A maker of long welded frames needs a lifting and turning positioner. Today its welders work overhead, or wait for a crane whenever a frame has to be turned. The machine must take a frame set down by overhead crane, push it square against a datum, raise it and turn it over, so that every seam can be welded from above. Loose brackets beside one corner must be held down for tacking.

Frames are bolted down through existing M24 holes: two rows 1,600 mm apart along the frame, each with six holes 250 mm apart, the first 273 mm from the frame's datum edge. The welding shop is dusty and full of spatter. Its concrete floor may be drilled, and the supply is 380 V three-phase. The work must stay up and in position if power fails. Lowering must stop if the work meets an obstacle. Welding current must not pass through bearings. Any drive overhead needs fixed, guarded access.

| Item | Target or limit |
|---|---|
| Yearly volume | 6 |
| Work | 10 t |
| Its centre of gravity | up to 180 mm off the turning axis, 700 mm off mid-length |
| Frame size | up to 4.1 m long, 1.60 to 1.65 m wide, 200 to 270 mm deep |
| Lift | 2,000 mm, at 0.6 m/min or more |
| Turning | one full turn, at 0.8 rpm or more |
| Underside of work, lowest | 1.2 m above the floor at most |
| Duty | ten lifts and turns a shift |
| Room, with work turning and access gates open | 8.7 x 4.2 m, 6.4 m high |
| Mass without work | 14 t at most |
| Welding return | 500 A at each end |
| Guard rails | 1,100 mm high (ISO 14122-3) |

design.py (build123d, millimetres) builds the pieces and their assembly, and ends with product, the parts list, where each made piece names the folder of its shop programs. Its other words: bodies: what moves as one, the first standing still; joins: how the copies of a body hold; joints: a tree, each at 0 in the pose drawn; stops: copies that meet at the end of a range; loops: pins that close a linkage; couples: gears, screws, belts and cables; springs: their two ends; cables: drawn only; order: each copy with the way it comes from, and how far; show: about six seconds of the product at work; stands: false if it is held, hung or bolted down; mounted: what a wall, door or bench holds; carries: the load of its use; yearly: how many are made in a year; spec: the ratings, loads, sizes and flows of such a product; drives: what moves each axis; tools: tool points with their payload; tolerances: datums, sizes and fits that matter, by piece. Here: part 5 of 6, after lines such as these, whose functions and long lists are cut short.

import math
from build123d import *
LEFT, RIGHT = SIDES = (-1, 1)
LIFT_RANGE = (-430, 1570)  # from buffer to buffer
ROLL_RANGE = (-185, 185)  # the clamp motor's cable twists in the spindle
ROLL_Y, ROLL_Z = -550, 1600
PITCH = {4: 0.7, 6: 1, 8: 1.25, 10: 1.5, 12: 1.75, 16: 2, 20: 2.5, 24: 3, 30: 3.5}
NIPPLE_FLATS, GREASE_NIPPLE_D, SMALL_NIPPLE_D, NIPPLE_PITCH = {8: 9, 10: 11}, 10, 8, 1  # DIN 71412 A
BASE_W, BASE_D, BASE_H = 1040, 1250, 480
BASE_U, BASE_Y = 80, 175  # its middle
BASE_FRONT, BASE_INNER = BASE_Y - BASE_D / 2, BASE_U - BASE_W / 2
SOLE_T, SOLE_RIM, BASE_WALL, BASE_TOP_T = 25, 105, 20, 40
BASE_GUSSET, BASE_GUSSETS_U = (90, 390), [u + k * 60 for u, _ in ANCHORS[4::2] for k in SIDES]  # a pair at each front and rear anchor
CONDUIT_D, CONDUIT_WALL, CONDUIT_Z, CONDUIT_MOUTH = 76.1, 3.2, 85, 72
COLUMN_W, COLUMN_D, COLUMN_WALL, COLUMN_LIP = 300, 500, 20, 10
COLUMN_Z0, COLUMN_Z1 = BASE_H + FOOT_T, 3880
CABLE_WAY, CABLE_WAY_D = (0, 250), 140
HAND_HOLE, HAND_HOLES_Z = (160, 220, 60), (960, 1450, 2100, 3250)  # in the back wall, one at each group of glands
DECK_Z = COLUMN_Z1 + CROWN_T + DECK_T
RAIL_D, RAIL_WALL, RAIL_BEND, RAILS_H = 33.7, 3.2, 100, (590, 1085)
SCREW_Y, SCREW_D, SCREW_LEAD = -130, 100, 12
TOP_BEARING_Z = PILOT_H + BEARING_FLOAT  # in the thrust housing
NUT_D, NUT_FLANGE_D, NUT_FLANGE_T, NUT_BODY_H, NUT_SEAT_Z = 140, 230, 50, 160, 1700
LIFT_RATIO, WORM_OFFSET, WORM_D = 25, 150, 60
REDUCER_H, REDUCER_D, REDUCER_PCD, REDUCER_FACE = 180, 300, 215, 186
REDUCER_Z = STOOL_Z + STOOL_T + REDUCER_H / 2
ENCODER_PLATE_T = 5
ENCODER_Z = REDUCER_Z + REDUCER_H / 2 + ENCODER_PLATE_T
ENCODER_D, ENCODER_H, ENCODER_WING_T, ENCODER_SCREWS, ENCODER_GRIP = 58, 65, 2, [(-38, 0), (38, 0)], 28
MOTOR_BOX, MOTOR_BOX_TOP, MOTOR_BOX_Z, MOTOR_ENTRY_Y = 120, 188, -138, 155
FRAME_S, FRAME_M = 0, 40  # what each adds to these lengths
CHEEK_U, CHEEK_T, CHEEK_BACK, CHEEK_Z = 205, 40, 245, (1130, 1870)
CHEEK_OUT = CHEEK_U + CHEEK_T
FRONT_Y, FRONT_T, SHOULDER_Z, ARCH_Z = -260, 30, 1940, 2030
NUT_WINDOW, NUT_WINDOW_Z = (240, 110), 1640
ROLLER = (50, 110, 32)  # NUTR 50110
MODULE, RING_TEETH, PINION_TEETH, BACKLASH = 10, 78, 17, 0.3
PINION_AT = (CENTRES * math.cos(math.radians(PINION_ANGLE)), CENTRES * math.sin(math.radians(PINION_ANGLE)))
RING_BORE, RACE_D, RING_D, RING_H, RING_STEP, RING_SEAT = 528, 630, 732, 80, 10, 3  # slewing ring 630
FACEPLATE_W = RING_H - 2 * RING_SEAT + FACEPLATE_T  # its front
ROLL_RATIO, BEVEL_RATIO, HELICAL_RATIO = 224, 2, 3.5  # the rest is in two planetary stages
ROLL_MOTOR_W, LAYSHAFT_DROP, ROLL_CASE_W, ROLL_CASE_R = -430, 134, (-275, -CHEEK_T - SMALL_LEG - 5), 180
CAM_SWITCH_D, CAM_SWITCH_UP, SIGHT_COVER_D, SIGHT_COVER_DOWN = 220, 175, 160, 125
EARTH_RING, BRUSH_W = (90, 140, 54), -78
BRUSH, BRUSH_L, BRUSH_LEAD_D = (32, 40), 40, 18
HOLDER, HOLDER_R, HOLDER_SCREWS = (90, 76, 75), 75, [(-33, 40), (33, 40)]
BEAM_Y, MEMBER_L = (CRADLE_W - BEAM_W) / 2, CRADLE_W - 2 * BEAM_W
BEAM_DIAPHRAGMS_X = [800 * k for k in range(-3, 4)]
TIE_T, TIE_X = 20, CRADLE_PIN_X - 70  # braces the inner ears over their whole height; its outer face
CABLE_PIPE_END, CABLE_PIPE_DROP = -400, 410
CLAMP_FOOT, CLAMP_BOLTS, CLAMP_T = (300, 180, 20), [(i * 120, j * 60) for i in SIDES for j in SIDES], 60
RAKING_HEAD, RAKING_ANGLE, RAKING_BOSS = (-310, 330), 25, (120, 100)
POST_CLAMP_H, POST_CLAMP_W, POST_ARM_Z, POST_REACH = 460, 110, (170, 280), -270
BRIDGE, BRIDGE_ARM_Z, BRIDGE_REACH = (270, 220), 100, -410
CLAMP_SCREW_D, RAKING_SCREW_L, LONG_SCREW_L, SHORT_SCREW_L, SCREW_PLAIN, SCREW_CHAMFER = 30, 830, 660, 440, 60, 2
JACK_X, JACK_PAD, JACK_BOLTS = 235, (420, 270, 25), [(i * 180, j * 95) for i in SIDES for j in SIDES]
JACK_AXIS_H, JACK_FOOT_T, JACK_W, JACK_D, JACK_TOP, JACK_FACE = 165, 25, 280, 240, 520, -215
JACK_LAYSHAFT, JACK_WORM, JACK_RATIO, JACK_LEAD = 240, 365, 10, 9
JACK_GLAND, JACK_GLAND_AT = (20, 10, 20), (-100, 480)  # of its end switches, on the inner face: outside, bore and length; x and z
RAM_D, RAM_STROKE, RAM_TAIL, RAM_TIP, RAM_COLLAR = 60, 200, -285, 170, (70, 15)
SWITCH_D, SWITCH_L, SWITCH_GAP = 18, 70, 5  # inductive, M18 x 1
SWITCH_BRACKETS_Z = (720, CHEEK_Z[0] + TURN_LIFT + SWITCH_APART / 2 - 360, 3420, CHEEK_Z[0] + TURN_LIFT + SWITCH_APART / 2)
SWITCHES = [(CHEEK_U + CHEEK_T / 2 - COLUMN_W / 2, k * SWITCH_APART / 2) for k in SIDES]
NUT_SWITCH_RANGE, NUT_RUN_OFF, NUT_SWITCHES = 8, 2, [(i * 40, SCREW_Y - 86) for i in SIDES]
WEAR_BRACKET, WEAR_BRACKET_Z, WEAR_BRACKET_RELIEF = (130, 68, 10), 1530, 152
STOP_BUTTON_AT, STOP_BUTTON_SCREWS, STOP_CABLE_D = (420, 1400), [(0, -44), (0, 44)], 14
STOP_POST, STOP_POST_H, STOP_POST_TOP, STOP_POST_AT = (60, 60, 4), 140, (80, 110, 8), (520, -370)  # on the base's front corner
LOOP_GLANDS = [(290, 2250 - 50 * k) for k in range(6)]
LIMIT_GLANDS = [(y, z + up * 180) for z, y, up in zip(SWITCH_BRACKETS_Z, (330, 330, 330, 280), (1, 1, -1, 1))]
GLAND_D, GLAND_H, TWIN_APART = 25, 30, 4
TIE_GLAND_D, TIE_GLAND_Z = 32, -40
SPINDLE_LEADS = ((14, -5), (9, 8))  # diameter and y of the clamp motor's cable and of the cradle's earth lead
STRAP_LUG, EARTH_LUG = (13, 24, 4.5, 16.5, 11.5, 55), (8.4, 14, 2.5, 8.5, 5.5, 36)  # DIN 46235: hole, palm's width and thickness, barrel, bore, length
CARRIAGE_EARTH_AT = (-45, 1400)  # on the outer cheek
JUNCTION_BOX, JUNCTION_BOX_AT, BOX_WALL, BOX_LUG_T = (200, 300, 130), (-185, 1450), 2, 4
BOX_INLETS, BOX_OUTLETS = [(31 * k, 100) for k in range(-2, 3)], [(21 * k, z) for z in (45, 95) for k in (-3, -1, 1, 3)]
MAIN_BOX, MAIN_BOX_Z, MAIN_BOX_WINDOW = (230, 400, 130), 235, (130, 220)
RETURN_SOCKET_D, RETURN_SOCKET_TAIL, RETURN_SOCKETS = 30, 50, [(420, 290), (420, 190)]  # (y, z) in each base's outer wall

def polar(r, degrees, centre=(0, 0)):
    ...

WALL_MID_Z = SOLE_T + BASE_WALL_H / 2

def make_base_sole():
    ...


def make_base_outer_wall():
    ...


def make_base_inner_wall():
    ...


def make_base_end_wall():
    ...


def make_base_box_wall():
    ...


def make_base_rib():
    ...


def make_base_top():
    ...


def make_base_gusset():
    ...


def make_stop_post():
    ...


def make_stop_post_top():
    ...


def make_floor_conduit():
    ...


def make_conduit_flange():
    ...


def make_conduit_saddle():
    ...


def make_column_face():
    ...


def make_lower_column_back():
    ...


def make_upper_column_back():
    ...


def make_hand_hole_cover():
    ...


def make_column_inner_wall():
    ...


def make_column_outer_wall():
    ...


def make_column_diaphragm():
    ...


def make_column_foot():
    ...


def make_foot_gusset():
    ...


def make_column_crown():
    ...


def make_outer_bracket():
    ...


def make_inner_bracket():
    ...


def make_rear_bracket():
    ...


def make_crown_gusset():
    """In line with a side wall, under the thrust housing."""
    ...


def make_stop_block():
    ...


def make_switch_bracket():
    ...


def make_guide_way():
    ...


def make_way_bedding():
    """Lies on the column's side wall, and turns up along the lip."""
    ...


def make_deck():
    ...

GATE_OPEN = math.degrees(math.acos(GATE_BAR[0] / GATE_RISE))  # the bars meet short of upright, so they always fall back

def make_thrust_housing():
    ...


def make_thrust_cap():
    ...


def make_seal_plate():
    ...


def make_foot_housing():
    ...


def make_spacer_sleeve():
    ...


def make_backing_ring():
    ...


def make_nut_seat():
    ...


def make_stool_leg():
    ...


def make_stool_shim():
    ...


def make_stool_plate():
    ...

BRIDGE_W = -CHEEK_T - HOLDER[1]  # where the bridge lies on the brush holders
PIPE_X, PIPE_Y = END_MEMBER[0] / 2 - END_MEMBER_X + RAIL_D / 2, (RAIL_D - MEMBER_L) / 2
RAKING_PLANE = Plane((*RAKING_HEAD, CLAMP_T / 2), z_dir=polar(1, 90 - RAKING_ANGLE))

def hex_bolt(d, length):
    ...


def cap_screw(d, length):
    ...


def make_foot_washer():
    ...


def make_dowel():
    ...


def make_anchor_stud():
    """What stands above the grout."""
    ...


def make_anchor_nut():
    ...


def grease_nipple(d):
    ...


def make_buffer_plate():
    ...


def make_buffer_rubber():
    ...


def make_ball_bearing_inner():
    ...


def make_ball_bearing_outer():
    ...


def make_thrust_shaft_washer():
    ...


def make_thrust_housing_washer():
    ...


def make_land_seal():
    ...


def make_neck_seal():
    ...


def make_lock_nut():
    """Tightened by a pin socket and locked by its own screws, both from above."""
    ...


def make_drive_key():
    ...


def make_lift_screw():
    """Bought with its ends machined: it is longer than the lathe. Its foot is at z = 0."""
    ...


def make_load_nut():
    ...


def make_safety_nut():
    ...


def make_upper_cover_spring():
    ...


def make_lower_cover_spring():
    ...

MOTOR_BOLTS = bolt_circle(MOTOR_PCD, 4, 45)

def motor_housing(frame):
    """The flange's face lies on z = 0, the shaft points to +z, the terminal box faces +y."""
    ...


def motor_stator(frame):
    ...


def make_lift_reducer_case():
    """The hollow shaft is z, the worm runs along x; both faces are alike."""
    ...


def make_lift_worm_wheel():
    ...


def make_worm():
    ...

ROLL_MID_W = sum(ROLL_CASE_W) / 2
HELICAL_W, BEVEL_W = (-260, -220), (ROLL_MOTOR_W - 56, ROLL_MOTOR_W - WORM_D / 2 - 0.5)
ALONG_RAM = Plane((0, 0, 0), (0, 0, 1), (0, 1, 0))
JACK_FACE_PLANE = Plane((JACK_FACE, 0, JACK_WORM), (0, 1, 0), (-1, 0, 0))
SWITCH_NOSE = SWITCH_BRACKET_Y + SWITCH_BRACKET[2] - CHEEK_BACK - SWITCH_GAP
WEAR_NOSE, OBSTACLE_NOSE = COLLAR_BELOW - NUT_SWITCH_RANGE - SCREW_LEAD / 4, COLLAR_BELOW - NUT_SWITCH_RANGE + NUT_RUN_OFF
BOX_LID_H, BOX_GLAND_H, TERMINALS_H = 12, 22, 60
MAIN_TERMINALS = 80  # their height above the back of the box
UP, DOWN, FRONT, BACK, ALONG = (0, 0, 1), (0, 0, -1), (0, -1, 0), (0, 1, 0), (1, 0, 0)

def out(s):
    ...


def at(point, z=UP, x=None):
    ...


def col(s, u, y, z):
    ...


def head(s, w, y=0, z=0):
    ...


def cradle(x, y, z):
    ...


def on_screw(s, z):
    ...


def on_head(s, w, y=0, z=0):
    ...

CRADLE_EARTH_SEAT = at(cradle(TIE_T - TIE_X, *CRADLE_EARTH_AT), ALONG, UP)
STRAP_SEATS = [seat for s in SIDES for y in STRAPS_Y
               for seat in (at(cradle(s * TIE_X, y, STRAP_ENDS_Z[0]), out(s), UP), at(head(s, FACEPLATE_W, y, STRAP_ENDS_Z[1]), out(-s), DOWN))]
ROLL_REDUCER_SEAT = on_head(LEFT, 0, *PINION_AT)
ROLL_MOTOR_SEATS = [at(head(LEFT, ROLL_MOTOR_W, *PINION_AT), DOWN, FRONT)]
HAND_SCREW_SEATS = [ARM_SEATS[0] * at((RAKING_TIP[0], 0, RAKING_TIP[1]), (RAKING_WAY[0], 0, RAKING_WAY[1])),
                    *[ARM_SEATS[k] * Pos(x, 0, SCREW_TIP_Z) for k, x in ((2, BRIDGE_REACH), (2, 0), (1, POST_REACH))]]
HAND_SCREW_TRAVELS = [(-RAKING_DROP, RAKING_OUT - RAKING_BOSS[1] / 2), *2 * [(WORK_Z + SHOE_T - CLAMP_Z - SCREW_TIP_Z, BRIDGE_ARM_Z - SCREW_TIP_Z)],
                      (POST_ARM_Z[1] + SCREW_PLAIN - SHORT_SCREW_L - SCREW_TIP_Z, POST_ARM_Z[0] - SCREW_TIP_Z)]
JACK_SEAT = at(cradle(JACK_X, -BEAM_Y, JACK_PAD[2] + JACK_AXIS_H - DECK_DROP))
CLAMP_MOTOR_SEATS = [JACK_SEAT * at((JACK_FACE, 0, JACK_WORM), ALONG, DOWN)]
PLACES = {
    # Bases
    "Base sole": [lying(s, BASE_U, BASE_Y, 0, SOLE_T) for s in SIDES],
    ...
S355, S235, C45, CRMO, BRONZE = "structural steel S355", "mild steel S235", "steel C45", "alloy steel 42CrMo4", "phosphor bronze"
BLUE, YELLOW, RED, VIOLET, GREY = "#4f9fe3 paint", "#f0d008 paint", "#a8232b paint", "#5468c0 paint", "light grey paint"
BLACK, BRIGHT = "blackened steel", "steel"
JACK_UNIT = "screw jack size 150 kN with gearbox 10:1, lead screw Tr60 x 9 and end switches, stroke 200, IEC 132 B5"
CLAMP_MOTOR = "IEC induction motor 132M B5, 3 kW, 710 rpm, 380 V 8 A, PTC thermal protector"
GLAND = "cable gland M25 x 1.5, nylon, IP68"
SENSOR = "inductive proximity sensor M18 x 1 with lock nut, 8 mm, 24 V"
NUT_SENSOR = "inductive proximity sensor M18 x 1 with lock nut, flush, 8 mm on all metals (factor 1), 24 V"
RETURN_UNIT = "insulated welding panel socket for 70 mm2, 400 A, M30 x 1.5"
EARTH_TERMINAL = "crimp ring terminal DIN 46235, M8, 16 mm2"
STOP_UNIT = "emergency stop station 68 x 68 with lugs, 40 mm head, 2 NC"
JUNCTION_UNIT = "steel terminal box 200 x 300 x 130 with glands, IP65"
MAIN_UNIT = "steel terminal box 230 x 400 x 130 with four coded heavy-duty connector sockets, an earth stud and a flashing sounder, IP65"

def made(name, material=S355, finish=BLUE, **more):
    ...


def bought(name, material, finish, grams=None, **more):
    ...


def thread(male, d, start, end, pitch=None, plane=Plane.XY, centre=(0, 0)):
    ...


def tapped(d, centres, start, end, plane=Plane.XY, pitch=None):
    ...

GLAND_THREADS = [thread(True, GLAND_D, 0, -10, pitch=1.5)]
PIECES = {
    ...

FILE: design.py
    "Strap bolt": {"bought": "ISO4017 M12x20"},
    "Cradle earth lug": bought(EARTH_TERMINAL, "copper", "tin"),
    "Cradle earth bolt": {"bought": "ISO4017 M8x12"},
    # Clamps
    "Clamp foot": made("Clamp foot", S355, RED),
    "Raking arm": made("Raking arm", S355, RED, threads=tapped(CLAMP_SCREW_D, [(0, 0)], RAKING_BOSS[1] / 2, -RAKING_BOSS[1] / 2, RAKING_PLANE)),
    "Post arm": made("Post arm", S355, RED, threads=tapped(CLAMP_SCREW_D, [(POST_REACH, CLAMP_T / 2)], -POST_ARM_Z[1], -POST_ARM_Z[0], Plane.XZ)),
    "Bridge arm": made("Bridge arm", S355, RED, threads=tapped(CLAMP_SCREW_D, [(BRIDGE_REACH, CLAMP_T / 2), (0, CLAMP_T / 2)], -BRIDGE[1], -BRIDGE_ARM_Z, Plane.XZ)),
    "Bridge knee": made("Bridge knee", S355, RED),
    "Clamp bolt": {"bought": "ISO4017 M12x35"},
    "Raking screw": made("Raking screw", S355, BLACK, threads=[thread(True, CLAMP_SCREW_D, 0, RAKING_SCREW_L - SCREW_PLAIN)]),
    "Long clamp screw": made("Long clamp screw", S355, BLACK, threads=[thread(True, CLAMP_SCREW_D, 0, LONG_SCREW_L - SCREW_PLAIN)]),
    "Short clamp screw": made("Short clamp screw", S355, BLACK, threads=[thread(True, CLAMP_SCREW_D, 0, SHORT_SCREW_L - SCREW_PLAIN)]),
    "Handwheel": made("Handwheel", S235, RED),
    "Clamp shoe": made("Clamp shoe", C45, BLACK),
    "Shoe screw": {"bought": "ISO10642 M12x30"},
    "Jack case": bought(JACK_UNIT, "cast iron", BLUE, 130000, threads=tapped(12, MOTOR_BOLTS, 0, -20, JACK_FACE_PLANE)),
    "Jack worm": bought(JACK_UNIT, "steel", "ground steel", 5000),
    "Jack layshaft": bought(JACK_UNIT, "steel", "ground steel"),
    "Jack nut": bought(JACK_UNIT, BRONZE, "bronze"),
    "Jack ram": bought(JACK_UNIT, "steel", BRIGHT, threads=tapped(20, [(0, 0)], RAM_TIP, RAM_TIP - 36, ALONG_RAM)),
    "Jack bolt": {"bought": "ISO4017 M20x45"},
    "Clamp motor housing": bought(CLAMP_MOTOR, "aluminium", BLUE, 16000),
    "Clamp motor stator": bought(CLAMP_MOTOR, "steel", "copper", 27000),
    "Clamp motor rotor": bought(CLAMP_MOTOR, "steel", BRIGHT, 18000),
    "Clamp motor cowl": bought(CLAMP_MOTOR, "steel", BLUE, 1400),
    "Clamp motor bolt": {"bought": "ISO4017 M12x30"},
    "Pressure pad": made("Pressure pad", C45, BRIGHT),
    "Pressure pad screw": {"bought": "ISO4762 M20x50"},
    # Electrics
    "Limit switch": bought(SENSOR, "brass", "nickel", 70, threads=[thread(True, SWITCH_D, 0, -SWITCH_NOSE, pitch=1)]),
    "Switch nut": bought("serrated thin nut M18 x 1, 24 across flats", "brass", "nickel", threads=[thread(False, SWITCH_D, 0, 4, pitch=1)]),
    "Wear switch": bought(NUT_SENSOR + ", normally closed", "brass", "nickel", 70, threads=[thread(True, SWITCH_D, 0, -WEAR_NOSE, pitch=1)]),
    "Obstacle switch": bought(NUT_SENSOR + ", normally open", "brass", "nickel", 70, threads=[thread(True, SWITCH_D, 0, -OBSTACLE_NOSE, pitch=1)]),
    "Cable gland": bought(GLAND, "PA6 nylon", "black plastic", threads=GLAND_THREADS),
    "Twin gland": bought("cable gland M25 x 1.5 with an insert for two 5 mm cables, nylon, IP68", "PA6 nylon", "black plastic", threads=GLAND_THREADS),
    "Stop gland": bought(GLAND, "PA6 nylon", "black plastic", threads=GLAND_THREADS),
    "Diaphragm grommet": bought("rubber grommet for a 140 hole in 12 plate", "rubber", "black rubber"),
    "Cable bush": bought("ribbed push-in grommet for a 140 hole", "rubber", "black rubber"),
    "Conduit bush": bought("ribbed push-in grommet for a 72 hole", "rubber", "black rubber"),
    "Earth lug": bought(EARTH_TERMINAL, "copper", "tin"),
    "Earth bolt": {"bought": "ISO4017 M8x12"},
    "Carriage earth lug": bought(EARTH_TERMINAL, "copper", "tin"),
    "Carriage earth bolt": {"bought": "ISO4017 M8x12"},
    "Stop station": bought(STOP_UNIT, "abs", "yellow plastic", 130),
    "Stop mushroom": bought(STOP_UNIT, "pa6", "red plastic", 14),
    "Stop station screw": {"bought": "ISO4762 M4x12"},
    "Junction box": bought(JUNCTION_UNIT, "steel", BLUE, 4500),
    "Junction lid": bought(JUNCTION_UNIT, "steel", BLUE, 1000),
    "Junction box screw": {"bought": "ISO4762 M8x20"},
    "Main box": bought(MAIN_UNIT, "steel", YELLOW, 6000),
    "Main lid": bought(MAIN_UNIT, "steel", "#f0a818 paint", 1600),
    "Main socket": bought(MAIN_UNIT, "aluminium", GREY),
    "Encoder socket": bought(MAIN_UNIT, "aluminium", GREY),
    "Roll socket": bought(MAIN_UNIT, "aluminium", GREY),
    "Lift socket": bought(MAIN_UNIT, "aluminium", GREY),
    "Earth stud": bought(MAIN_UNIT, "brass", "brass"),
    "Return socket": bought(RETURN_UNIT, "brass", "black plastic", 220, threads=[thread(True, RETURN_SOCKET_D, 0, -BASE_WALL, pitch=1.5)]),
    "Warning sounder": bought(MAIN_UNIT, "polycarbonate", "orange plastic"),
    "Main box screw": {"bought": "ISO4762 M8x20"},
}


# ---------------------------------------------------------------- links, joints and drives

END = {LEFT: "Head", RIGHT: "Tail"}
CARRIAGE = {LEFT: "head carriage", RIGHT: "tail carriage"}
LIFT = {LEFT: "lift", RIGHT: "tail lift"}


def named(names, side=None):
    """The copies of the pieces named (with commas between), all of them or those on one side."""
    return [f"{name}-{k}" for name in names.split(", ") for k, place in enumerate(PLACES[name], 1) if side is None or place.position.X * side > 0]


def one(name, side=None, k=0):
    return named(name, side)[k]


def place_of(copy):
    name, _, k = copy.rpartition("-")
    return PLACES[name][int(k) - 1]


def axis_of(place):
    return [round(v, 6) for v in Plane(place).z_dir]


def switch_nuts(s):
    """Those on the column, and those on the carriage."""
    nuts, count = named("Switch nut", s), len(named("Limit switch", s))
    return nuts[:count], nuts[count:]


BODIES, JOINTS, COUPLES = {"frame": []}, [], []


def joint(name, kind, on, copies, place, body=None, **more):
    BODIES[body or name] = copies
    JOINTS.append({"name": name, "type": kind, "on": on, "moves": body or name, "at": list(place.position), "axis": axis_of(place), **more})


def geared(name, on, copies, place, drive, ratio, between, unit=True):
    joint(name, "hinge", on, copies, place)
    COUPLES.append({"follows": name, "drive": drive, "ratio": ratio, "between": between, **({"unit": True} if unit else {})})


for s in SIDES:
    joint(LIFT[s], "slide", "frame", named(
        "Head plate, Tail plate, Head shelf, Tail shelf, Outer cheek, Carriage front, Nut fork, Carriage web, Roller rib, Roller pin, Roller pin screw, "
        "Roller inner, Roller cap, Roller bolt, Keeper pad, Keeper pad bolt, Way scraper, Scraper screw, Nut screw, Load nut, Safety nut, Nut nipple, Head inner ring, Tail inner ring, "
        "Ring screw, Roll planetary case, Roll input case, Roll sight cover, Reducer shim, Roll foot bolt, Roll motor housing, Roll motor stator, Roll motor brake, "
        "Roll motor cowl, Roll motor bolt, Gear guard band, Gear guard face, Ring guard band, Ring guard face, Guard tab, Guard screw, Brush holder, "
        "Earth brush, Brush spring, Holder screw, Holder bridge, Spindle gland, Roll encoder body, Roll encoder screw, Wear switch, Junction box, Junction lid, "
        "Junction box screw, Carriage earth lug, Carriage earth bolt, Nut seat, Wear bracket, Obstacle switch, Roller nipple, Ring nipple, Guard hatch, Hatch screw", s)
        + switch_nuts(s)[1], on_screw(s, NUT_SEAT_Z), CARRIAGE[s], range=LIFT_RANGE)
    geared(f"{LIFT[s]} screw", "frame", named("Lift screw, Ball bearing inner, Spacer sleeve, Thrust shaft washer, Backing ring, Lock nut, Drive key, Lift worm wheel, Lift encoder hub, Lift hub screw", s),
           on_screw(s, COLUMN_Z1 + TOP_BEARING_Z), LIFT[s], -360 / SCREW_LEAD, named("Lift screw, Load nut", s))
    geared(f"{LIFT[s]} rotor", "frame", named("Lift motor rotor, Lift worm", s), place_of(one("Lift worm", s)),
           f"{LIFT[s]} screw", s * LIFT_RATIO, named("Lift worm, Lift worm wheel", s))
    for k, tyre in enumerate(named("Roller tyre", s)):
        joint(f"{LIFT[s]} roller {k + 1}", "hinge", CARRIAGE[s], [tyre], place_of(tyre) * Pos(0, 0, ROLLER[2] / 2))
        COUPLES.append({"follows": f"{LIFT[s]} roller {k + 1}", "drive": LIFT[s], "between": [tyre, one("Guide way", s, k % 2)], "friction": True})

# One head pin locates the cradle and the other three slide in slots, so it follows a difference between the lifts whether level or on its side.
joint("roll", "hinge", CARRIAGE[LEFT], named(
    "Beam web, Beam flange, Tapped beam flange, Beam diaphragm, Beam cap, End member, Cross member, Head ear, Tail ear, Rail stool, Back rail, Jack pad, "
    "Slotted head ear, Ear tie, Fixture strip, Lug washer, Tie gland, Strap lug, Strap bolt, Spindle bush, Faceplate plug, "
    "Clamp pedestal, Pedestal top, Pad stop, Bridge knee, Cradle pin nipple, Cradle earth lug, Cradle earth bolt, "
    "Cable pipe, Pipe bush, Cradle pin, Pin keeper, Keeper screw, Rest pad, Rest pad screw, Gear ring, Tail outer ring, Faceplate, Faceplate lug, Lug bush, "
    "Faceplate bolt, Spindle, Spindle bolt, Earth ring, Encoder stub, Stub screw, Roll encoder hub, Roll hub screw, Clamp foot, Raking arm, Post arm, Bridge arm, "
    "Clamp bolt, Jack case, Jack bolt, Clamp motor housing, Clamp motor stator, Clamp motor cowl, Clamp motor bolt"),
    on_head(LEFT, RING_H / 2), "cradle", range=ROLL_RANGE)
geared("roll pinion", CARRIAGE[LEFT], named("Roll output shaft, Pinion, Pinion end plate, End plate bolt"), ROLL_REDUCER_SEAT * Pos(0, 0, ROLL_CASE_W[1]),
       "roll", -RING_TEETH / PINION_TEETH, named("Pinion, Gear ring"), unit=False)
geared("roll sun", CARRIAGE[LEFT], named("Roll sun shaft"), ROLL_REDUCER_SEAT * Pos(0, 0, HELICAL_W[1]),
       "roll pinion", ROLL_RATIO / BEVEL_RATIO / HELICAL_RATIO, named("Roll sun shaft, Roll output shaft"))
geared("roll layshaft", CARRIAGE[LEFT], named("Roll layshaft"), ROLL_REDUCER_SEAT * Pos(0, -LAYSHAFT_DROP, ROLL_CASE_W[0]),
       "roll sun", -HELICAL_RATIO, named("Roll layshaft, Roll sun shaft"))
geared("roll rotor", CARRIAGE[LEFT], named("Roll motor rotor, Roll bevel pinion"), ROLL_MOTOR_SEATS[0],
       "roll layshaft", BEVEL_RATIO, named("Roll bevel pinion, Roll layshaft"))

RAM_AXIS = JACK_SEAT * Location(ALONG_RAM)
joint("side clamp", "slide", "cradle", named("Jack ram, Pressure pad, Pressure pad screw"), RAM_AXIS, "ram", range=(0, RAM_STROKE))
geared("jack nut", "cradle", named("Jack nut"), RAM_AXIS, "side clamp", -360 / JACK_LEAD, named("Jack nut, Jack ram"))
geared("jack layshaft", "cradle", named("Jack layshaft"), RAM_AXIS * Pos(JACK_LAYSHAFT, 0), "jack nut", -1, named("Jack layshaft, Jack nut"))
geared("clamp rotor", "cradle", named("Clamp motor rotor, Jack worm"), CLAMP_MOTOR_SEATS[0], "jack layshaft", JACK_RATIO, named("Jack worm, Jack layshaft"))

HAND_SCREWS = list(zip(*(named(n) for n in ("Raking screw, Long clamp screw, Short clamp screw", "Handwheel", "Clamp shoe", "Shoe screw"))))
HAND_STOPS = []
for k, (copies, arm, seat, travel) in enumerate(zip(HAND_SCREWS, named("Raking arm, Bridge arm, Bridge arm, Post arm"), HAND_SCREW_SEATS, HAND_SCREW_TRAVELS), 1):
    turns = [int(360 * mm / PITCH[CLAMP_SCREW_D]) for mm in travel]
    joint(f"hand clamp {k}", "screw", "cradle", list(copies), seat, pitch=PITCH[CLAMP_SCREW_D], range=turns)
    HAND_STOPS.append({"joint": f"hand clamp {k}", "at": turns[1], "between": [copies[2], arm]})
    if k == 1:
        HAND_STOPS.append({"joint": f"hand clamp {k}", "at": turns[0], "between": [copies[2], one("Rest pad")]})

GATE_LOOPS, GATE_STOPS = [], []
for s in SIDES:
    gate, axis = f"{END[s].lower()} gate", (0, s, 0)
    bars, pivots, pins, catches = (named(n, s) for n in ("Gate bar", "Gate pivot screw", "Gate link screw", "Gate catch"))
    joint(gate, "hinge", "frame", [bars[1], pins[1]], at(place_of(pivots[1]).position, axis), range=(0, round(GATE_OPEN, 1)), holds_by="hand")
    joint(f"{gate} knee bar", "hinge", "frame", [bars[0], pins[0]], at(place_of(pivots[0]).position, axis))
    joint(f"{gate} link", "hinge", gate, named("Gate link", s), at(place_of(pins[1]).position, axis))
    GATE_LOOPS.append({"between": [f"{gate} link", f"{gate} knee bar"], "at": list(place_of(pins[0]).position), "axis": axis})
    GATE_STOPS += [{"joint": gate, "at": 0, "between": [bars[1], catches[1]]}, {"joint": gate, "at": round(GATE_OPEN, 1), "between": bars}]

# Lift: 49.4 N m x 25 x 0.8 at the screw, 28% efficient on a lead of 12, gives 145 kN at 58 rpm; the inverter gives half as much again for a minute.
# The two lifts share the load: the head one carries 79 kN with 10 t in the middle, and 95 kN with all of it on the nearer strip.
# From rest (friction 0.15 in the nut, the worm 55% efficient) 95 kN ask 64 N m of the motor's 74 at peak.
# Roll: 29.8 N m x 224 x 78 / 17 x 0.9 gives 27.5 kN m at 0.93 rpm; the peak is 8.9 kN m at the reducer, and 95 MPa on its splines.
# Side clamp: 40.3 N m x 10 x 0.78, 30% efficient on a lead of 9, gives 65 kN; 10 t slide on dry steel at 44 kN. The inverter limits the peak.
DRIVES = [
    *[{"joint": LIFT[s], "by": named("Lift motor housing, Lift motor rotor", s), "rated": 145000, "peak": 217000, "speed": 11.6, "brake": True} for s in SIDES],
    {"joint": "roll", "by": named("Roll motor housing, Roll motor rotor"), "rated": 27500, "peak": 41000, "speed": 5.6, "brake": True},
    {"joint": "side clamp", "by": named("Clamp motor housing, Clamp motor rotor"), "rated": 65000, "peak": 80000, "speed": 10},
]

# ---------------------------------------------------------------- welds, fits and the order of assembly

# Fillet welds have a throat of half the thinner plate; lugs, ears, ties, nut forks and column walls are bevelled and welded through.
# Ribs on cheeks and plates on shelves have fillets of SMALL_LEG only, which stay clear of the pins' flanges, the pad bolts and the reducer.
# Railings, ladders, guards, hoods and the conduit are tacked up on their own bolts, so that their holes match.
# Ears and lugs are bored loose, and welded in line on a ground mandrel with spacers: the shop has no line borer
# Column feet and bearing housings are set true on a film of the ways' epoxy, not on faced seats
# The levelling screws plumb each column; its foot housing and stool are tightened last, where the hanging screw has put them.
# Bearings, keys and lip seals are drawn size on size without their makers' interference, and rubber plugs without their ribs
# Screws are 8.8, those of ways, slewing rings and the jack 10.9; all on carriages, cradle, gates and drives are set with thread locker.
JOINS, ORDER = [], []


def join(firsts, seconds, how="weld"):
    """Each of the first copies to each of the second."""
    JOINS.extend([a, b, how] for a in firsts for b in seconds)


def join_pairs(firsts, seconds, how="weld"):
    JOINS.extend([a, b, how] for a, b in zip(firsts, seconds))


def put(copies, way=None, travel=200):
    return {"put": copies, **({"from": list(way), "travel": travel} if way else {})}


def led(copies, *moves):
    """Brought in by several straight moves, given as (way, length) from its place outward."""
    return {"put": copies, "path": [[length * v for v in way] for way, length in moves]}


def fit(copies, travel=110, hand=1):
    """Each copy comes along its own axis, those with the same way in one step."""
    ways = {}
    for copy in copies:
        ways.setdefault(tuple(hand * v + 0.0 for v in axis_of(place_of(copy))), []).append(copy)
    return [put(together, way, travel) for way, together in ways.items()]


def aside(name, steps, way, travel):
    """Built on its own, then brought in."""
    return [{"group": name, "steps": steps}, put(["@" + name], way, travel)]


def flanged_motor(kind, s=None):
    """The motor goes into its reducer; its bolts come in from the sides, behind the flange."""
    seat = Plane(place_of(one(f"{kind} motor housing", s)))
    parts = [copy for part in ("housing", "stator", "rotor", "brake", "cowl") if f"{kind} motor {part}" in PLACES for copy in named(f"{kind} motor {part}", s)]
    bolts = [led([bolt], (seat.z_dir, -33), (seat.x_dir, math.copysign(90, x))) for bolt, (x, _) in zip(named(f"{kind} motor bolt", s), MOTOR_BOLTS)]
    return [put(parts, -seat.z_dir, 120), *bolts]


def roller(s, k, way):
    """The roller comes in with its cap in its bore, and the pin goes through it."""
    inner, tyre, cap = (one(n, s, k) for n in ("Roller inner", "Roller tyre", "Roller cap"))
    moves = [(BACK, 40), (UP, 100), (BACK, 600)] if k in (2, 3) else [(way, 700)]  # the rear ones come in over a switch bracket
    return [{"group": tyre.lower(), "steps": [put([inner, tyre]), *fit([cap], 40)]}, led(["@" + tyre.lower()], *moves), *fit([one("Roller pin", s, k)], hand=-1),
            *fit([one("Roller bolt", s, k), *named("Roller pin screw", s)[2 * k:2 * k + 2]]),
            *fit([one("Roller nipple", s, k)])]


def sealed_lid(lid, seal, way=UP):
    join([seal], [lid], "press")
    return aside(lid.lower(), [put([lid]), *fit([seal], 40)], way, 550)


def base_steps(s):
    top, ribs, flanks, ends, sole = (named(n, s) for n in ("Base top", "Base rib", "Base inner wall, Base outer wall", "Base box wall, Base end wall", "Base sole"))
    join(ribs + flanks + ends, top)
    join(ribs + ends, flanks)
    join(flanks + ends, sole)
    gussets, post, post_top = (named(n, s) for n in ("Base gusset", "Stop post", "Stop post top"))
    front, rear = gussets[:len(BASE_GUSSETS_U)], gussets[len(BASE_GUSSETS_U):]
    join(front, ends[:1] + sole)
    join(rear, ends[1:] + sole)
    join(post, top + post_top)
    weldment = [put(top), *[put(c, DOWN, 500) for c in (ribs, flanks, ends, sole)], put(front, FRONT), put(rear, BACK), put(post, UP), put(post_top, UP),
                led([one("Stop gland", s, 1)], (DOWN, 60), ((-s, 1, 0), 120), (DOWN, 500))]
    return [*aside(f"{END[s]} base", weldment, UP, 200), *fit(named("Levelling screw, Anchor nut", s))]


def column_steps(s):
    front, lower, upper = named("Column face, Lower column back, Upper column back", s)
    walls, diaphragms = named("Column inner wall, Column outer wall", s), named("Column diaphragm", s)
    foot, crown, deck, gussets = (named(n, s) for n in ("Column foot", "Column crown", "Deck", "Foot gusset"))
    brackets = named("Inner bracket, Outer bracket, Rear bracket", s)
    join(walls, [front, lower, upper])
    join([lower], [upper])
    join(diaphragms, [front, *walls])
    for back, end, stiffeners in ((lower, foot, gussets), (upper, crown, brackets)):
        join([front, back, *walls], end)
        join_pairs(stiffeners, [wall for wall in (*walls, back) for _ in range(2)])
    join(gussets, foot)
    join(named("Crown gusset", s), [front, *crown])
    join(brackets + crown + named("Stool leg", s), deck)
    join_pairs(named("Stop block", s), walls)
    join_pairs(named("Way bedding", s), walls, "glue")
    join(named("Switch bracket", s), walls[1:])
    join(named("Dowel", s), named("Base top", s), "press")
    weldment = [put([front]), put(walls, BACK), put(diaphragms, BACK, 600), put([lower], BACK), put([upper], BACK), put(foot, DOWN), put(crown, UP), put(deck, UP),
                *[put(gussets[2 * k:2 * k + 2] + brackets[2 * k:2 * k + 2] + named("Stop block", s)[k:k + 1], way, 500) for k, way in enumerate((out(-s), out(s), BACK))],
                put(named("Stool leg", s), UP), put(named("Switch bracket", s), out(s)), put(named("Crown gusset", s), FRONT, 500)]
    halves = [copies[len(copies) // 2 * k:len(copies) // 2 * (k + 1)] for copies in (named(n, s) for n in ("Foot washer", "Foot bolt", "Dowel")) for k in range(2)]
    buffers = [put(list(pair), axis_of(place_of(pair[0])), 60) for pair in zip(named("Buffer plate", s), named("Buffer rubber", s))]
    return [*aside(f"{END[s]} column", weldment, UP, 200), *[led(half, (UP, 480), (out(s * SIDES[k % 2]), 500)) for k, half in enumerate(halves)], *buffers,
            *fit(named("Guide way", s)), *fit(named("Way screw", s)), {"put": named("Way bedding", s), "in_place": "poured"}]


def lift_screw_steps(s):
    screw, plates, seals = named("Lift screw", s), named("Seal plate", s), named("Land seal", s)
    bearings = [list(rings) for rings in zip(named("Ball bearing inner", s), named("Ball bearing outer", s))]
    join(named("Ball bearing inner, Thrust shaft washer, Drive key", s), screw, "press")
    hung = [put(named("Lift screw, Load nut, Safety nut", s)), put(named("Lower cover spring", s), DOWN, 1100),
            put(named("Nut seat", s), UP, 2800), put(named("Upper cover spring", s), UP, 2600)]
    return [put(named("Foot housing", s), UP), put(bearings[0], UP), *sealed_lid(plates[0], seals[0]), *fit(named("Foot housing screw", s)),
            *aside(f"{END[s]} screw", hung, UP, 3700), *sealed_lid(plates[1], seals[1]), put(bearings[1], UP, 550), put(named("Thrust housing", s), UP, 550),
            *fit(named("Housing bolt, Seal plate screw", s)), put(named("Spacer sleeve", s), UP, 550), put(named("Thrust housing washer, Thrust shaft washer", s), UP, 550),
            *[put([ring], UP, 550) for ring in named("Backing ring, Lock nut", s)], *sealed_lid(one("Thrust cap", s), one("Neck seal", s)),
            *fit(named("Thrust cap screw, Housing nipple, Nut nipple, Drive key", s))]


def carriage_steps(s):
    floor, front, fork, web, ribs = (named(n, s) for n in (f"{END[s]} shelf", "Carriage front", "Nut fork", "Carriage web", "Roller rib"))
    cheeks, pads, pad_bolts = named(f"{END[s]} plate, Outer cheek", s), named("Keeper pad", s), named("Keeper pad bolt", s)
    join(cheeks + front, floor + fork)
    join(cheeks + web + named("Wear bracket", s), front)
    join(web, cheeks[:1])
    join_pairs(ribs, cheeks)
    weldment = [put(floor), put(front, UP), put(named("Wear bracket", s), BACK), put(cheeks, UP, 1100), put(fork, BACK, 600), put(web, UP, 300),
                put(ribs[:1], out(-s)), put(ribs[1:], out(s)), led(named("Wear switch, Obstacle switch", s), (UP, SWITCH_L), (BACK, 600)),
                led(switch_nuts(s)[1], (DOWN, SWITCH_L), (BACK, 600)),
                *roller(s, 0, BACK), *roller(s, 1, BACK), put(pads[:2], BACK, 300), *fit(pad_bolts[:4])]
    scrapers = [step for k, i in enumerate(SIDES)
                for step in (put(named("Way scraper", s)[2 * k:2 * k + 2], out(s * i)), *fit(named("Scraper screw", s)[4 * k:4 * k + 4]))]
    return [*aside(CARRIAGE[s], weldment, FRONT, 800), *fit(named("Nut screw", s), 400), *roller(s, 2, BACK), *roller(s, 3, BACK), put(pads[2:], BACK), *fit(pad_bolts[4:]),
            *[step for k in range(4, 8) for step in roller(s, k, out(s * SIDES[k % 2]))], *scrapers]


def lift_drive_steps(s):
    drive = [put(named("Lift reducer case, Lift worm wheel, Lift worm", s)), *flanged_motor("Lift", s), put(named("Stool plate", s), DOWN), *fit(named("Reducer bolt", s))]
    return [put(named("Stool shim", s), UP), *aside(f"{END[s]} lift drive", drive, UP, 400), *fit(named("Stool bolt", s)),
            put(named("Encoder plate", s), UP), *fit(named("Encoder plate bolt", s)),
            put(named("Lift encoder body, Lift encoder hub", s), UP), *fit(named("Lift encoder screw, Lift hub screw", s))]


def platform_steps(s):
    shell, ends, handles, feet, posts, rails, stiles, rungs, hoops, bars, brackets = (named(n, s) for n in (
        "Hood shell", "Hood end", "Hood handle", "Post foot", "Rail post", "Guard rail", "Ladder stile", "Ladder rung", "Cage hoop", "Cage bar", "Ladder bracket"))
    join(ends + handles, shell)
    join_pairs(feet, posts)
    join(rails, posts)
    join(named("Gate catch", s), posts[3:4])
    join(named("Gate boss", s), posts[4:])
    join(named("Door nut", s), shell, "press")
    boards = named("Toe board", s)
    join_pairs(2 * boards, posts[1:])
    join_pairs(named("Rail plug", s), 2 * rails, "press")
    join(rungs + hoops + brackets, stiles)
    join(bars, hoops)
    ladder = [put(stiles[:1]), put(rungs, out(s)), put(stiles[1:], out(s)), put(hoops, BACK), put(bars, UP, 2200), put(brackets, FRONT)]
    return [*aside(f"{END[s]} hood", [put(shell), led(named("Door nut", s), (FRONT, 30), (DOWN, 800)), *fit(ends), put(handles, UP)], UP, 800),
            *fit(named("Hood screw, Hood door", s)), *fit(named("Door screw", s)),
            *aside(f"{END[s]} railing", [put(rails[:1]), put(posts, UP, 700), put(rails[1:], UP), put(boards, DOWN), put(feet, DOWN),
                                         put(named("Gate boss, Gate catch", s), FRONT)], UP, 900),
            *fit(named("Post bolt, Rail plug", s)), led(named("Gate bar", s), (UP, 70), (FRONT, 100), (UP, 600)),
            *fit(named("Gate pivot screw, Gate link", s)), *fit(named("Gate link screw", s)),
            *aside(f"{END[s]} ladder", ladder, BACK, 300), *fit(named("Ladder bolt", s))]


def roll_drive_steps():
    reducer = named("Roll planetary case, Roll input case, Roll sight cover, Roll bevel pinion, Roll layshaft, Roll sun shaft, Roll output shaft")
    return [put(named("Reducer shim"), UP), put(reducer, out(LEFT), 700), *fit(named("Roll foot bolt")), *flanged_motor("Roll"),
            put(named("Pinion"), ALONG), put(named("Pinion end plate"), ALONG), *fit(named("End plate bolt"))]


def roll_head_steps(s):
    band, face, tabs, lugs = (named(n, s) for n in ("Gear guard band, Ring guard band", "Gear guard face, Ring guard face", "Guard tab", "Faceplate lug"))
    join(face + tabs, band)
    join(lugs, named("Faceplate", s))
    join_pairs(named("Lug bush", s), lugs, "press")
    join_pairs(named("Earth ring, Faceplate plug", s), named("Spindle, Faceplate", s), "press")
    shoes = [step for holder, spring, brush in zip(*(named(n, s) for n in ("Brush holder", "Brush spring", "Earth brush")))
             for step in aside(holder.lower(), [put([holder]), *fit([spring], hand=-1), *fit([brush], hand=-1)], out(s), 150)]
    spindle_end = ("Encoder stub, Spindle bush", "Stub screw", "Holder bridge", "Holder screw", "Spindle gland", "Roll encoder body, Roll encoder hub", "Roll encoder screw")
    return [put(named("Head inner ring, Gear ring, Tail inner ring, Tail outer ring", s), out(-s)), *fit(named("Ring screw", s)),
            *(roll_drive_steps() if s == LEFT else []),
            *aside(f"{END[s]} guard", [put(band), put(face, out(-s)), put(tabs, out(s))], out(-s), 200), *fit(named("Guard screw", s), 130),
            *fit(named("Guard hatch, Ring nipple", s)), *fit(named("Hatch screw", s)),
            *aside(f"{END[s]} faceplate", [put(named("Faceplate", s)), put(lugs, out(-s)), *fit(named("Lug bush", s))], out(-s), 200), *fit(named("Faceplate bolt", s), 450),
            put(named("Spindle", s), out(-s), 650), *fit(named("Spindle bolt, Faceplate plug", s)), *fit(named("Earth ring", s)), *shoes,
            *[put(named(n, s), out(s), 110) for n in spindle_end if named(n, s)], *fit(named("Roll hub screw", s))]


def cradle_steps():
    (*bottoms, far_top), webs, steps = named("Beam flange"), named("Beam web"), []
    tops, members, stools, count = [one("Tapped beam flange"), far_top], named("End member, Cross member"), named("Rail stool"), len(BEAM_DIAPHRAGMS_X)
    for k, name in enumerate(("near beam", "far beam")):
        pair, caps, diaphragms = webs[2 * k:2 * k + 2], named("Beam cap")[2 * k:2 * k + 2], named("Beam diaphragm")[k * count:(k + 1) * count]
        join(diaphragms, [tops[k], *pair])
        join(pair + caps, [tops[k], bottoms[k]])
        join(caps, pair)
        steps.append({"group": name, "steps": [put([tops[k]]), put(diaphragms, DOWN), put(pair, DOWN, 400), put([bottoms[k]], DOWN), *fit(caps)]})
    join(members, webs[::2])
    for s, member in zip(SIDES, members):
        ears = named("Head ear, Slotted head ear, Tail ear", s)
        join(ears + named("Ear tie", s), [member])
        join(named("Ear tie", s), ears[::2])
    join_pairs(named("Fixture strip"), named("Cross member"))
    join(stools, [far_top, one("Back rail")])
    join(named("Jack pad, Clamp pedestal"), tops[:1])
    join(named("Pedestal top"), named("Clamp pedestal"))
    join(named("Pad stop"), [one("Beam cap")])
    join(named("Cable pipe"), [members[0], webs[0]])
    join(named("Pipe bush"), named("Cable pipe"), "press")
    frame = [put(["@near beam"]), put(members, BACK), put(["@far beam"], BACK), put(named("Head ear, Slotted head ear, Tail ear, Rail stool, Jack pad, Clamp pedestal"), UP),
             put(named("Back rail, Ear tie, Fixture strip, Pedestal top"), UP, 300), put(named("Cable pipe"), DOWN), put(named("Pad stop"), out(LEFT))]
    keepers = [led([keeper], (DOWN, 20), (axis_of(place_of(keeper)), 120)) for keeper in named("Pin keeper")]
    return [*steps, {"group": "cradle", "steps": frame}, {"put": ["@cradle"], "path": [[0, 0, -400], [0, -2200, 0]]},
            put(named("Lug washer"), UP, 300), *fit(named("Cradle pin"), 200), *keepers, *fit(named("Keeper screw")), put(named("Rest pad"), UP),
            *fit(named("Rest pad screw, Pipe bush, Cradle pin nipple")),
            *[led([copy], (axis_of(place_of(copy)), 40), (UP, 600)) for copy in named("Strap lug, Strap bolt, Tie gland, Cradle earth lug, Cradle earth bolt")]]


def clamp_steps():
    steps = []
    (*feet, bridge_foot), knees, bridge = named("Clamp foot"), named("Bridge knee"), named("Bridge arm")
    for foot, arm in zip(feet, named("Raking arm, Post arm")):
        join([arm], [foot])
        steps += aside(arm.lower(), [put([foot]), put([arm], UP)], UP, 200)
    join(knees, [bridge_foot, *bridge])
    steps += aside("bridge", [put([bridge_foot]), put(knees, UP), put(bridge, FRONT)], UP, 200)
    steps += [led(named("Clamp bolt")[k::2], (UP, 45), (way, 300)) for k, way in enumerate((FRONT, BACK))]
    for screw, wheel, shoe, shoe_screw in HAND_SCREWS:
        join([wheel], [screw])
        steps += aside(screw.lower(), [put([screw]), *fit([wheel])], axis_of(place_of(screw)), 600)
        steps += [put([shoe], FRONT), led([shoe_screw], (axis_of(place_of(shoe_screw)), 35), (FRONT, 200))]
    return [*steps, put(named("Jack case, Jack worm, Jack layshaft, Jack nut, Jack ram"), UP), *fit(named("Jack bolt"), 60), *flanged_motor("Clamp"),
            *fit(named("Pressure pad")), *fit(named("Pressure pad screw"))]


def cable_way_steps(s):
    """What lies inside base and column goes in by the hand holes, after painting; then the column's switches."""
    grommets, (foot_bush, deck_bush), mouth = named("Diaphragm grommet", s), named("Cable bush", s), named("Conduit bush", s)
    join_pairs(grommets, named("Column diaphragm", s), "snap")
    join_pairs([foot_bush, deck_bush, *mouth], named("Column foot, Deck, Base inner wall", s), "press")
    steps = [led([ring], (UP, min((z - place_of(ring).position.Z for z in HAND_HOLES_Z), key=abs)), (BACK, 400)) for ring in (foot_bush, *grommets)]
    return [*steps, put([deck_bush], UP), led(mouth, (out(s), 40), (UP, WALL_MID_Z - CONDUIT_Z), (out(s), BASE_W + 100)),
            led([one("Stop gland", s)], (out(-s), 120), (BACK, 250)), *fit(named("Earth lug", s), 700), *fit(named("Earth bolt", s), 700),
            *[led(copies, (way, SWITCH_NOSE + 3), (out(s), 200)) for copies, way in ((named("Limit switch", s), BACK), (switch_nuts(s)[0], FRONT))]]


def wiring_steps():
    join(named("Conduit flange, Conduit saddle"), named("Floor conduit"))
    conduit = [put(named("Floor conduit")), put(named("Conduit saddle"), DOWN), *[put(named("Conduit flange", s), out(s)) for s in SIDES]]
    boxes = [put(named("Junction box, Junction lid", s), out(s)) for s in SIDES]
    stops = [put(list(pair), axis_of(place_of(pair[0]))) for pair in zip(named("Stop station"), named("Stop mushroom"))]
    return [*aside("conduit", conduit, UP, 250), *boxes, *stops,
            put(named("Main box, Main lid, Main socket, Encoder socket, Roll socket, Lift socket, Earth stud, Warning sounder"), FRONT),
            *fit(named("Conduit bolt"), 600), *fit(named("Stop station screw, Junction box screw, Main box screw, Return socket, Cable gland, Twin gland"), 60),
            *fit(named("Carriage earth lug")), *fit(named("Carriage earth bolt")), *fit(named("Hand hole cover"), 200), *fit(named("Cover screw"), 200)]


ORDER.append(put(named("Anchor stud")))
for s in SIDES:
    for stage in (base_steps, column_steps, cable_way_steps, lift_screw_steps, carriage_steps, lift_drive_steps, platform_steps, roll_head_steps):
        ORDER += stage(s)
ORDER += wiring_steps() + cradle_steps() + clamp_steps()

# ---------------------------------------------------------------- cables

# Diameter, and place in the bundle that runs through bases, conduit and columns
LANES = {"lift motor": (16, 12, -17), "lift encoder": (8, -24, 6), "stop": (9, -14, 18), "front stop": (9, -12, -17), "signals": (10, 24, 0),
         "limit 1": (5, -3, 16), "limit 2": (5, -2, 25), "limit 3": (5, 8, 16), "limit 4": (5, 16, 20), "limit 5": (5, -3, 4), "limit 6": (5, 4, -3), "limit 7": (5, 20, 15), "limit 8": (5, 24, 9),
         "earth": (9, -14, 5), "carriage earth": (9, 13, 8), "roll motor": (14, -14, -42), "clamp motor": (14, 14, -42), "return 1": (16, 34, 34), "return 2": (16, 10, 46)}
RETURNS = dict(zip(("return 1", "return 2"), RETURN_SOCKETS))
LOOP_U, LOOP_APART, LOOP_LOW, BEND_R = CHEEK_OUT + BOX_INLETS[0][1], 20, 1035, 110


def run(body, s, *points):
    """Points (u, y, z, way) of a cable on one column or carriage."""
    return [[body, list(col(s, u, y, z)), [s * way[0], way[1], way[2]]] for u, y, z, way in points]


OUT, IN = (1, 0, 0), (-1, 0, 0)


def into_base(s, lane):
    """From the main box's terminals, and through the conduit if need be; a welding return from its socket in the same base."""
    if lane in RETURNS:
        tail = BASE_INNER + BASE_W - RETURN_SOCKET_TAIL
        return run("frame", s, (tail + 20, *RETURNS[lane], IN), (tail - 20, *RETURNS[lane], IN))
    _, a, b = LANES[lane]
    y, z = CABLE_WAY[1] + b, MAIN_BOX_Z - 55 * s + a
    way = run("frame", LEFT, (BASE_U + b, BASE_FRONT - MAIN_TERMINALS, z, BACK), (BASE_U + b, BASE_WALL + 20, z, BACK))
    if s == RIGHT:
        way += run("frame", LEFT, (BASE_INNER + 200, y, CONDUIT_Z - a, IN), (BASE_INNER, y, CONDUIT_Z - a, IN))
        way += run("frame", RIGHT, (BASE_INNER, y, CONDUIT_Z - a, OUT), (BASE_INNER + 200, y, CONDUIT_Z - a, OUT))
    return way


def feed(s, lane, height):
    """Through the base and up inside the column."""
    _, a, b = LANES[lane]
    return into_base(s, lane) + run("frame", s, (a, CABLE_WAY[1] + b, BASE_H - BASE_TOP_T, UP), (a, CABLE_WAY[1] + b, height, UP))


def front_stop_lead(s):
    (u, y), way = STOP_POST_AT, into_base(s, "front stop")
    if s == LEFT:
        way = way[:1] + run("frame", s, (BASE_U + 20, BASE_FRONT + 2 * BASE_WALL, MAIN_BOX_Z, BACK))
    else:
        way += run("frame", s, (BASE_U, 0, MAIN_BOX_Z, FRONT))
    return way + run("frame", s, (u - 170, y + 30, MAIN_BOX_Z, OUT), (u, y, BASE_H - BASE_TOP_T - GLAND_H - 5, UP), (u, y, BASE_H + STOP_POST_H + STOP_POST_TOP[2] + 25, UP))


def through_wall(s, lane, y, z):
    return feed(s, lane, z - 230) + run("frame", s, (COLUMN_W / 2 - 40, y, z, OUT), (COLUMN_W / 2 + GLAND_H + 5, y, z, OUT))


def from_box(s, k, *points):
    """Up out of the junction box and forward past the cheek."""
    across, deep = BOX_OUTLETS[k]
    u, y, top = CHEEK_OUT + deep, JUNCTION_BOX_AT[0] + across, JUNCTION_BOX_AT[1] + JUNCTION_BOX[1] / 2 + BOX_GLAND_H
    return run(CARRIAGE[s], s, (u, y, JUNCTION_BOX_AT[1] + TERMINALS_H / 2, UP), (u, y, top + 5, UP), (u, JUNCTION_BOX_AT[0] - 130, top + 135 + across, FRONT), *points)


def cable(d, through, finish="black rubber"):
    return {"d": d, "finish": finish, "through": through}


def in_lug(body, seat, lug, *depths, way=UP):
    """Points of a cable, so far inside the mouth of a lug's barrel."""
    return [[body, list((seat * Pos(lug[5] - depth, 0, lug[3] / 2 + 1)).position), list(way)] for depth in depths]

def column_cables(s):
    motor_u, motor_y, motor_z = REDUCER_FACE - MOTOR_BOX_Z, SCREW_Y + WORM_OFFSET, REDUCER_Z + MOTOR_ENTRY_Y
    plug_z, brush_u, brush_r = ENCODER_Z + ENCODER_H + 5, -CHEEK_OUT - BRUSH_W, EARTH_RING[1] / 2 + BRUSH_L
    yield cable(16, feed(s, "lift motor", DECK_Z + 200) + run(
        "frame", s, (motor_u - BEND_R, CABLE_WAY[1], motor_z, OUT), (motor_u, motor_y + 120, motor_z, FRONT), (motor_u, motor_y + 30, motor_z, FRONT)))
    yield cable(8, feed(s, "lift encoder", plug_z) + run("frame", s, (0, 60, plug_z + 180, FRONT), (0, SCREW_Y, plug_z + 40, DOWN), (0, SCREW_Y, plug_z, DOWN)))
    y, z = STOP_BUTTON_AT
    yield cable(9, feed(s, "stop", z - 200) + run("frame", s, (COLUMN_W / 2 - COLUMN_WALL - GLAND_H - 5, y, z, OUT), (COLUMN_W / 2 + 25, y, z, OUT)))
    yield cable(9, front_stop_lead(s))
    (y, z), (column_lug, carriage_lug) = LOOP_GLANDS[-1], map(place_of, named("Earth lug, Carriage earth lug", s))
    yield cable(9, feed(s, "earth", COLUMN_Z0 + 40) + in_lug("frame", column_lug, EARTH_LUG, -30, 0), "green rubber")
    yield cable(9, through_wall(s, "carriage earth", y, z) + run("frame", s, (LOOP_U, y, z - 160, DOWN))
                + run(CARRIAGE[s], s, (LOOP_U, CARRIAGE_EARTH_AT[0] - 40, LOOP_LOW, UP)) + in_lug(CARRIAGE[s], carriage_lug, EARTH_LUG, -30, 0), "green rubber")
    limits = [(gland, z + up, COLUMN_W / 2 + u, math.copysign(TWIN_APART, up)) for gland, z in zip(LIMIT_GLANDS, SWITCH_BRACKETS_Z) for u, up in SWITCHES]
    tail = CHEEK_BACK + SWITCH_GAP + SWITCH_L
    for k, ((y, z), height, u, apart) in enumerate(limits, 1):
        rise = math.copysign(1, height - z)
        yield cable(5, through_wall(s, f"limit {k}", y, z + apart) + run(
            "frame", s, (u + 20 + 2 * rise * apart, tail + 27, height - 45 * rise, (0, 0, rise)), (u, tail + 3, height, FRONT), (u, tail - 10, height, FRONT)))
    for k, lane in enumerate(["return 1", "return 2", "signals"] + ["roll motor", "clamp motor"] * (s == LEFT)):
        (y, z), inlet, u = LOOP_GLANDS[k], JUNCTION_BOX_AT[0] + BOX_INLETS[k][0], LOOP_U + LOOP_APART * (len(LOOP_GLANDS) - 1 - k)
        yield cable(LANES[lane][0], through_wall(s, lane, y, z) + run("frame", s, (u, y, z - 160, DOWN)) + run(
            CARRIAGE[s], s, (LOOP_U, inlet, LOOP_LOW, UP), (LOOP_U, inlet, JUNCTION_BOX_AT[1] - TERMINALS_H / 2, UP)))
    sill, front = NUT_WINDOW_Z - NUT_WINDOW[1] / 2 + 15, FRONT_Y - FRONT_T
    for k, (u, y), nose in zip((1, 0), NUT_SWITCHES, (WEAR_NOSE, OBSTACLE_NOSE)):
        end = WEAR_BRACKET_Z + WEAR_BRACKET[2] + SWITCH_L - nose
        yield cable(5, from_box(s, k, (u + 130, front - 80 - 15 * k, NUT_WINDOW_Z, IN), (u, front - 10, sill, BACK), (u, FRONT_Y + 10, sill, BACK),
                                (u, y, end + 2, DOWN), (u, y, end - 10, DOWN)))
    for k, j in ((3, 1), (2, -1)):
        level = ROLL_Z + j * (HOLDER_R + HOLDER[2] + 75)
        yield cable(16, from_box(s, k, (80, ROLL_Y, level, IN), (brush_u + 70, ROLL_Y, level, IN),
                                 (brush_u, ROLL_Y, level - j * 70, (0, 0, -j)), (brush_u, ROLL_Y, ROLL_Z + j * brush_r, (0, 0, -j))))


def through_spindle(outlet, y, aboard):
    """From the head's junction box through the glands of spindle and ear tie, between which it twists, and on over the cradle."""
    points = [(head(LEFT, FACEPLATE_W + 40, y), ALONG), *[(cradle(along - TIE_X, y, TIE_GLAND_Z), ALONG) for along in (-GLAND_H - 5, TIE_T + 10)], *aboard]
    return (from_box(LEFT, outlet, (60, ROLL_Y + y, ROLL_Z, IN), (-CHEEK_OUT - BRIDGE_W, ROLL_Y + y, ROLL_Z, IN))
            + [["cradle", list(point), list(way)] for point, way in points])


def roll_cables():
    pinion_y, pinion_z = ROLL_Y + PINION_AT[0], ROLL_Z + PINION_AT[1]
    u, z = MOTOR_ENTRY_Y - CHEEK_OUT - ROLL_MOTOR_W, pinion_z - MOTOR_BOX_Z
    yield cable(14, from_box(LEFT, 4, (u, pinion_y + 110, z, FRONT), (u, pinion_y + 30, z, FRONT)))
    u, z = -CHEEK_OUT - ROLL_MID_W, pinion_z + CAM_SWITCH_UP + 60
    yield cable(8, from_box(LEFT, 7, (150, ROLL_Y - 110, ROLL_Z + 80, IN), (u, pinion_y + 70, z, FRONT), (u, pinion_y, z, FRONT)))
    u = ENCODER_PLATE_T + ENCODER_H + 5 - CHEEK_OUT - BRIDGE_W
    yield cable(8, from_box(RIGHT, 5, (u + 150, ROLL_Y, ROLL_Z, IN), (u, ROLL_Y, ROLL_Z, IN)))
    x, y, z = JACK_X + JACK_FACE + MOTOR_BOX_Z, MOTOR_ENTRY_Y - BEAM_Y, JACK_SEAT.position.Z + JACK_WORM - ROLL_Z
    (motor_d, motor_y), (earth_d, earth_y) = SPINDLE_LEADS
    aboard = [(cradle(PIPE_X + 15, 0, -220), DOWN), (cradle(PIPE_X, -170, -CABLE_PIPE_DROP), FRONT),
              *[(cradle(*polar(RAIL_BEND, a, (PIPE_X + RAIL_BEND, PIPE_Y + RAIL_BEND)), -CABLE_PIPE_DROP), (*polar(1, a + 90), 0)) for a in (180, 225, 270)],
              (cradle(CABLE_PIPE_END + 30, PIPE_Y, -CABLE_PIPE_DROP), ALONG), (cradle(x, PIPE_Y + 10, 100), UP), (cradle(x, y, z - 110), UP), (cradle(x, y, z - 30), UP)]
    yield cable(motor_d, through_spindle(5, motor_y, aboard))
    gland_x, face, level = JACK_X + JACK_GLAND_AT[0], JACK_D / 2 - BEAM_Y, z - JACK_WORM + JACK_GLAND_AT[1]
    link = [(cradle(x, y, z + 30), UP), (cradle(x, y, z + 80), UP), (cradle(x + 60, y + 15, level + 15), ALONG), (cradle(gland_x - 45, face + 65, level), ALONG),
            (cradle(gland_x, face + JACK_GLAND[2], level), FRONT), (cradle(gland_x, face, level), FRONT)]
    yield cable(7, [["cradle", list(point), list(way)] for point, way in link])
    bight = [(cradle(along - TIE_X, across, TIE_GLAND_Z + up), way) for along, across, up, way in ((70, 16, 0, ALONG), (115, 45, 45, UP), (70, 72, 90, out(LEFT)))]
    yield cable(earth_d, through_spindle(6, earth_y, bight) + in_lug("cradle", CRADLE_EARTH_SEAT, EARTH_LUG, -20, 0, way=DOWN), "green rubber")
    for low, high in zip(STRAP_SEATS[::2], STRAP_SEATS[1::2]):
        yield cable(11, in_lug("cradle", low, STRAP_LUG, 25, -10) + in_lug("cradle", high, STRAP_LUG, -10, 25), "copper")


def placed(name, piece):
    return [place * piece for place in PLACES[name]]


if __name__ == "__main__":
    assembly = Compound(children=[
        *placed("Base sole", make_base_sole()),  # Base sole
        *placed("Base outer wall", make_base_outer_wall()),  # Base outer wall
        *placed("Base inner wall", make_base_inner_wall()),  # Base inner wall
        *placed("Base box wall", make_base_box_wall()),  # Base box wall
        *placed("Base end wall", make_base_end_wall()),  # Base end wall
        *placed("Base rib", make_base_rib()),  # Base rib
        *placed("Base top", make_base_top()),  # Base top
        *placed("Base gusset", make_base_gusset()),  # Base gusset
        *placed("Stop post", make_stop_post()),  # Stop post
        *placed("Stop post top", make_stop_post_top()),  # Stop post top
        *placed("Anchor stud", make_anchor_stud()),  # Anchor stud
        *placed("Anchor nut", make_anchor_nut()),  # Anchor nut
        *placed("Levelling screw", hex_bolt(24, 50)),  # Levelling screw
        *placed("Floor conduit", make_floor_conduit()),  # Floor conduit
        *placed("Conduit flange", make_conduit_flange()),  # Conduit flange
        *placed("Conduit saddle", make_conduit_saddle()),  # Conduit saddle
        *placed("Conduit bolt", hex_bolt(10, 25)),  # Conduit bolt
        *placed("Column foot", make_column_foot()),  # Column foot
        *placed("Column face", make_column_face()),  # Column face
        *placed("Lower column back", make_lower_column_back()),  # Lower column back
        *placed("Upper column back", make_upper_column_back()),  # Upper column back
        *placed("Column inner wall", make_column_inner_wall()),  # Column inner wall
        *placed("Column outer wall", make_column_outer_wall()),  # Column outer wall
        *placed("Column diaphragm", make_column_diaphragm()),  # Column diaphragm
        *placed("Foot gusset", make_foot_gusset()),  # Foot gusset
        *placed("Column crown", make_column_crown()),  # Column crown
        *placed("Outer bracket", make_outer_bracket()),  # Outer bracket
        *placed("Inner bracket", make_inner_bracket()),  # Inner bracket
        *placed("Rear bracket", make_rear_bracket()),  # Rear bracket
        *placed("Crown gusset", make_crown_gusset()),  # Crown gusset
        *placed("Deck", make_deck()),  # Deck
        *placed("Stool leg", make_stool_leg()),  # Stool leg
        *placed("Stop block", make_stop_block()),  # Stop block
        *placed("Switch bracket", make_switch_bracket()),  # Switch bracket
        *placed("Dowel", make_dowel()),  # Dowel
        *placed("Foot washer", make_foot_washer()),  # Foot washer
        *placed("Foot bolt", hex_bolt(24, 80)),  # Foot bolt
        *placed("Way bedding", make_way_bedding()),  # Way bedding
        *placed("Guide way", make_guide_way()),  # Guide way
        *placed("Way screw", cap_screw(16, 50)),  # Way screw
        *placed("Buffer plate", make_buffer_plate()),  # Buffer plate
        *placed("Buffer rubber", make_buffer_rubber()),  # Buffer rubber
        *placed("Hand hole cover", make_hand_hole_cover()),  # Hand hole cover
        *placed("Cover screw", hex_bolt(8, 16)),  # Cover screw
        *placed("Foot housing", make_foot_housing()),  # Foot housing
        *placed("Seal plate", make_seal_plate()),  # Seal plate
        *placed("Land seal", make_land_seal()),  # Land seal
        *placed("Foot housing screw", cap_screw(8, 90)),  # Foot housing screw
        *placed("Ball bearing inner", make_ball_bearing_inner()),  # Ball bearing inner
        *placed("Ball bearing outer", make_ball_bearing_outer()),  # Ball bearing outer
        *placed("Lift screw", make_lift_screw()),  # Lift screw
        *placed("Load nut", make_load_nut()),  # Load nut
        *placed("Nut seat", make_nut_seat()),  # Nut seat
        *placed("Safety nut", make_safety_nut()),  # Safety nut
        *placed("Upper cover spring", make_upper_cover_spring()),  # Upper cover spring
        *placed("Lower cover spring", make_lower_cover_spring()),  # Lower cover spring
        *placed("Thrust housing", make_thrust_housing()),  # Thrust housing
        *placed("Housing bolt", hex_bolt(16, 70)),  # Housing bolt
        *placed("Seal plate screw", cap_screw(8, 35)),  # Seal plate screw
        *placed("Spacer sleeve", make_spacer_sleeve()),  # Spacer sleeve
        *placed("Thrust housing washer", make_thrust_housing_washer()),  # Thrust housing washer
        *placed("Thrust shaft washer", make_thrust_shaft_washer()),  # Thrust shaft washer
        *placed("Backing ring", make_backing_ring()),  # Backing ring
        *placed("Lock nut", make_lock_nut()),  # Lock nut
        *placed("Thrust cap", make_thrust_cap()),  # Thrust cap
        *placed("Neck seal", make_neck_seal()),  # Neck seal
        *placed("Thrust cap screw", cap_screw(8, 35)),  # Thrust cap screw
        *placed("Housing nipple", grease_nipple(GREASE_NIPPLE_D)),  # Housing nipple
        *placed("Nut nipple", grease_nipple(GREASE_NIPPLE_D)),  # Nut nipple
        *placed("Drive key", make_drive_key()),  # Drive key
        *placed("Stool shim", make_stool_shim()),  # Stool shim
        *placed("Stool plate", make_stool_plate()),  # Stool plate
        *placed("Stool bolt", hex_bolt(16, 45)),  # Stool bolt
        *placed("Lift reducer case", make_lift_reducer_case()),  # Lift reducer case
        *placed("Lift worm wheel", make_lift_worm_wheel()),  # Lift worm wheel
        *placed("Lift worm", make_worm()),  # Lift worm
        *placed("Reducer bolt", hex_bolt(12, 40)),  # Reducer bolt
        *placed("Lift motor housing", motor_housing(FRAME_M)),  # Lift motor housing
        *placed("Lift motor stator", motor_stator(FRAME_M)),  # Lift motor stator
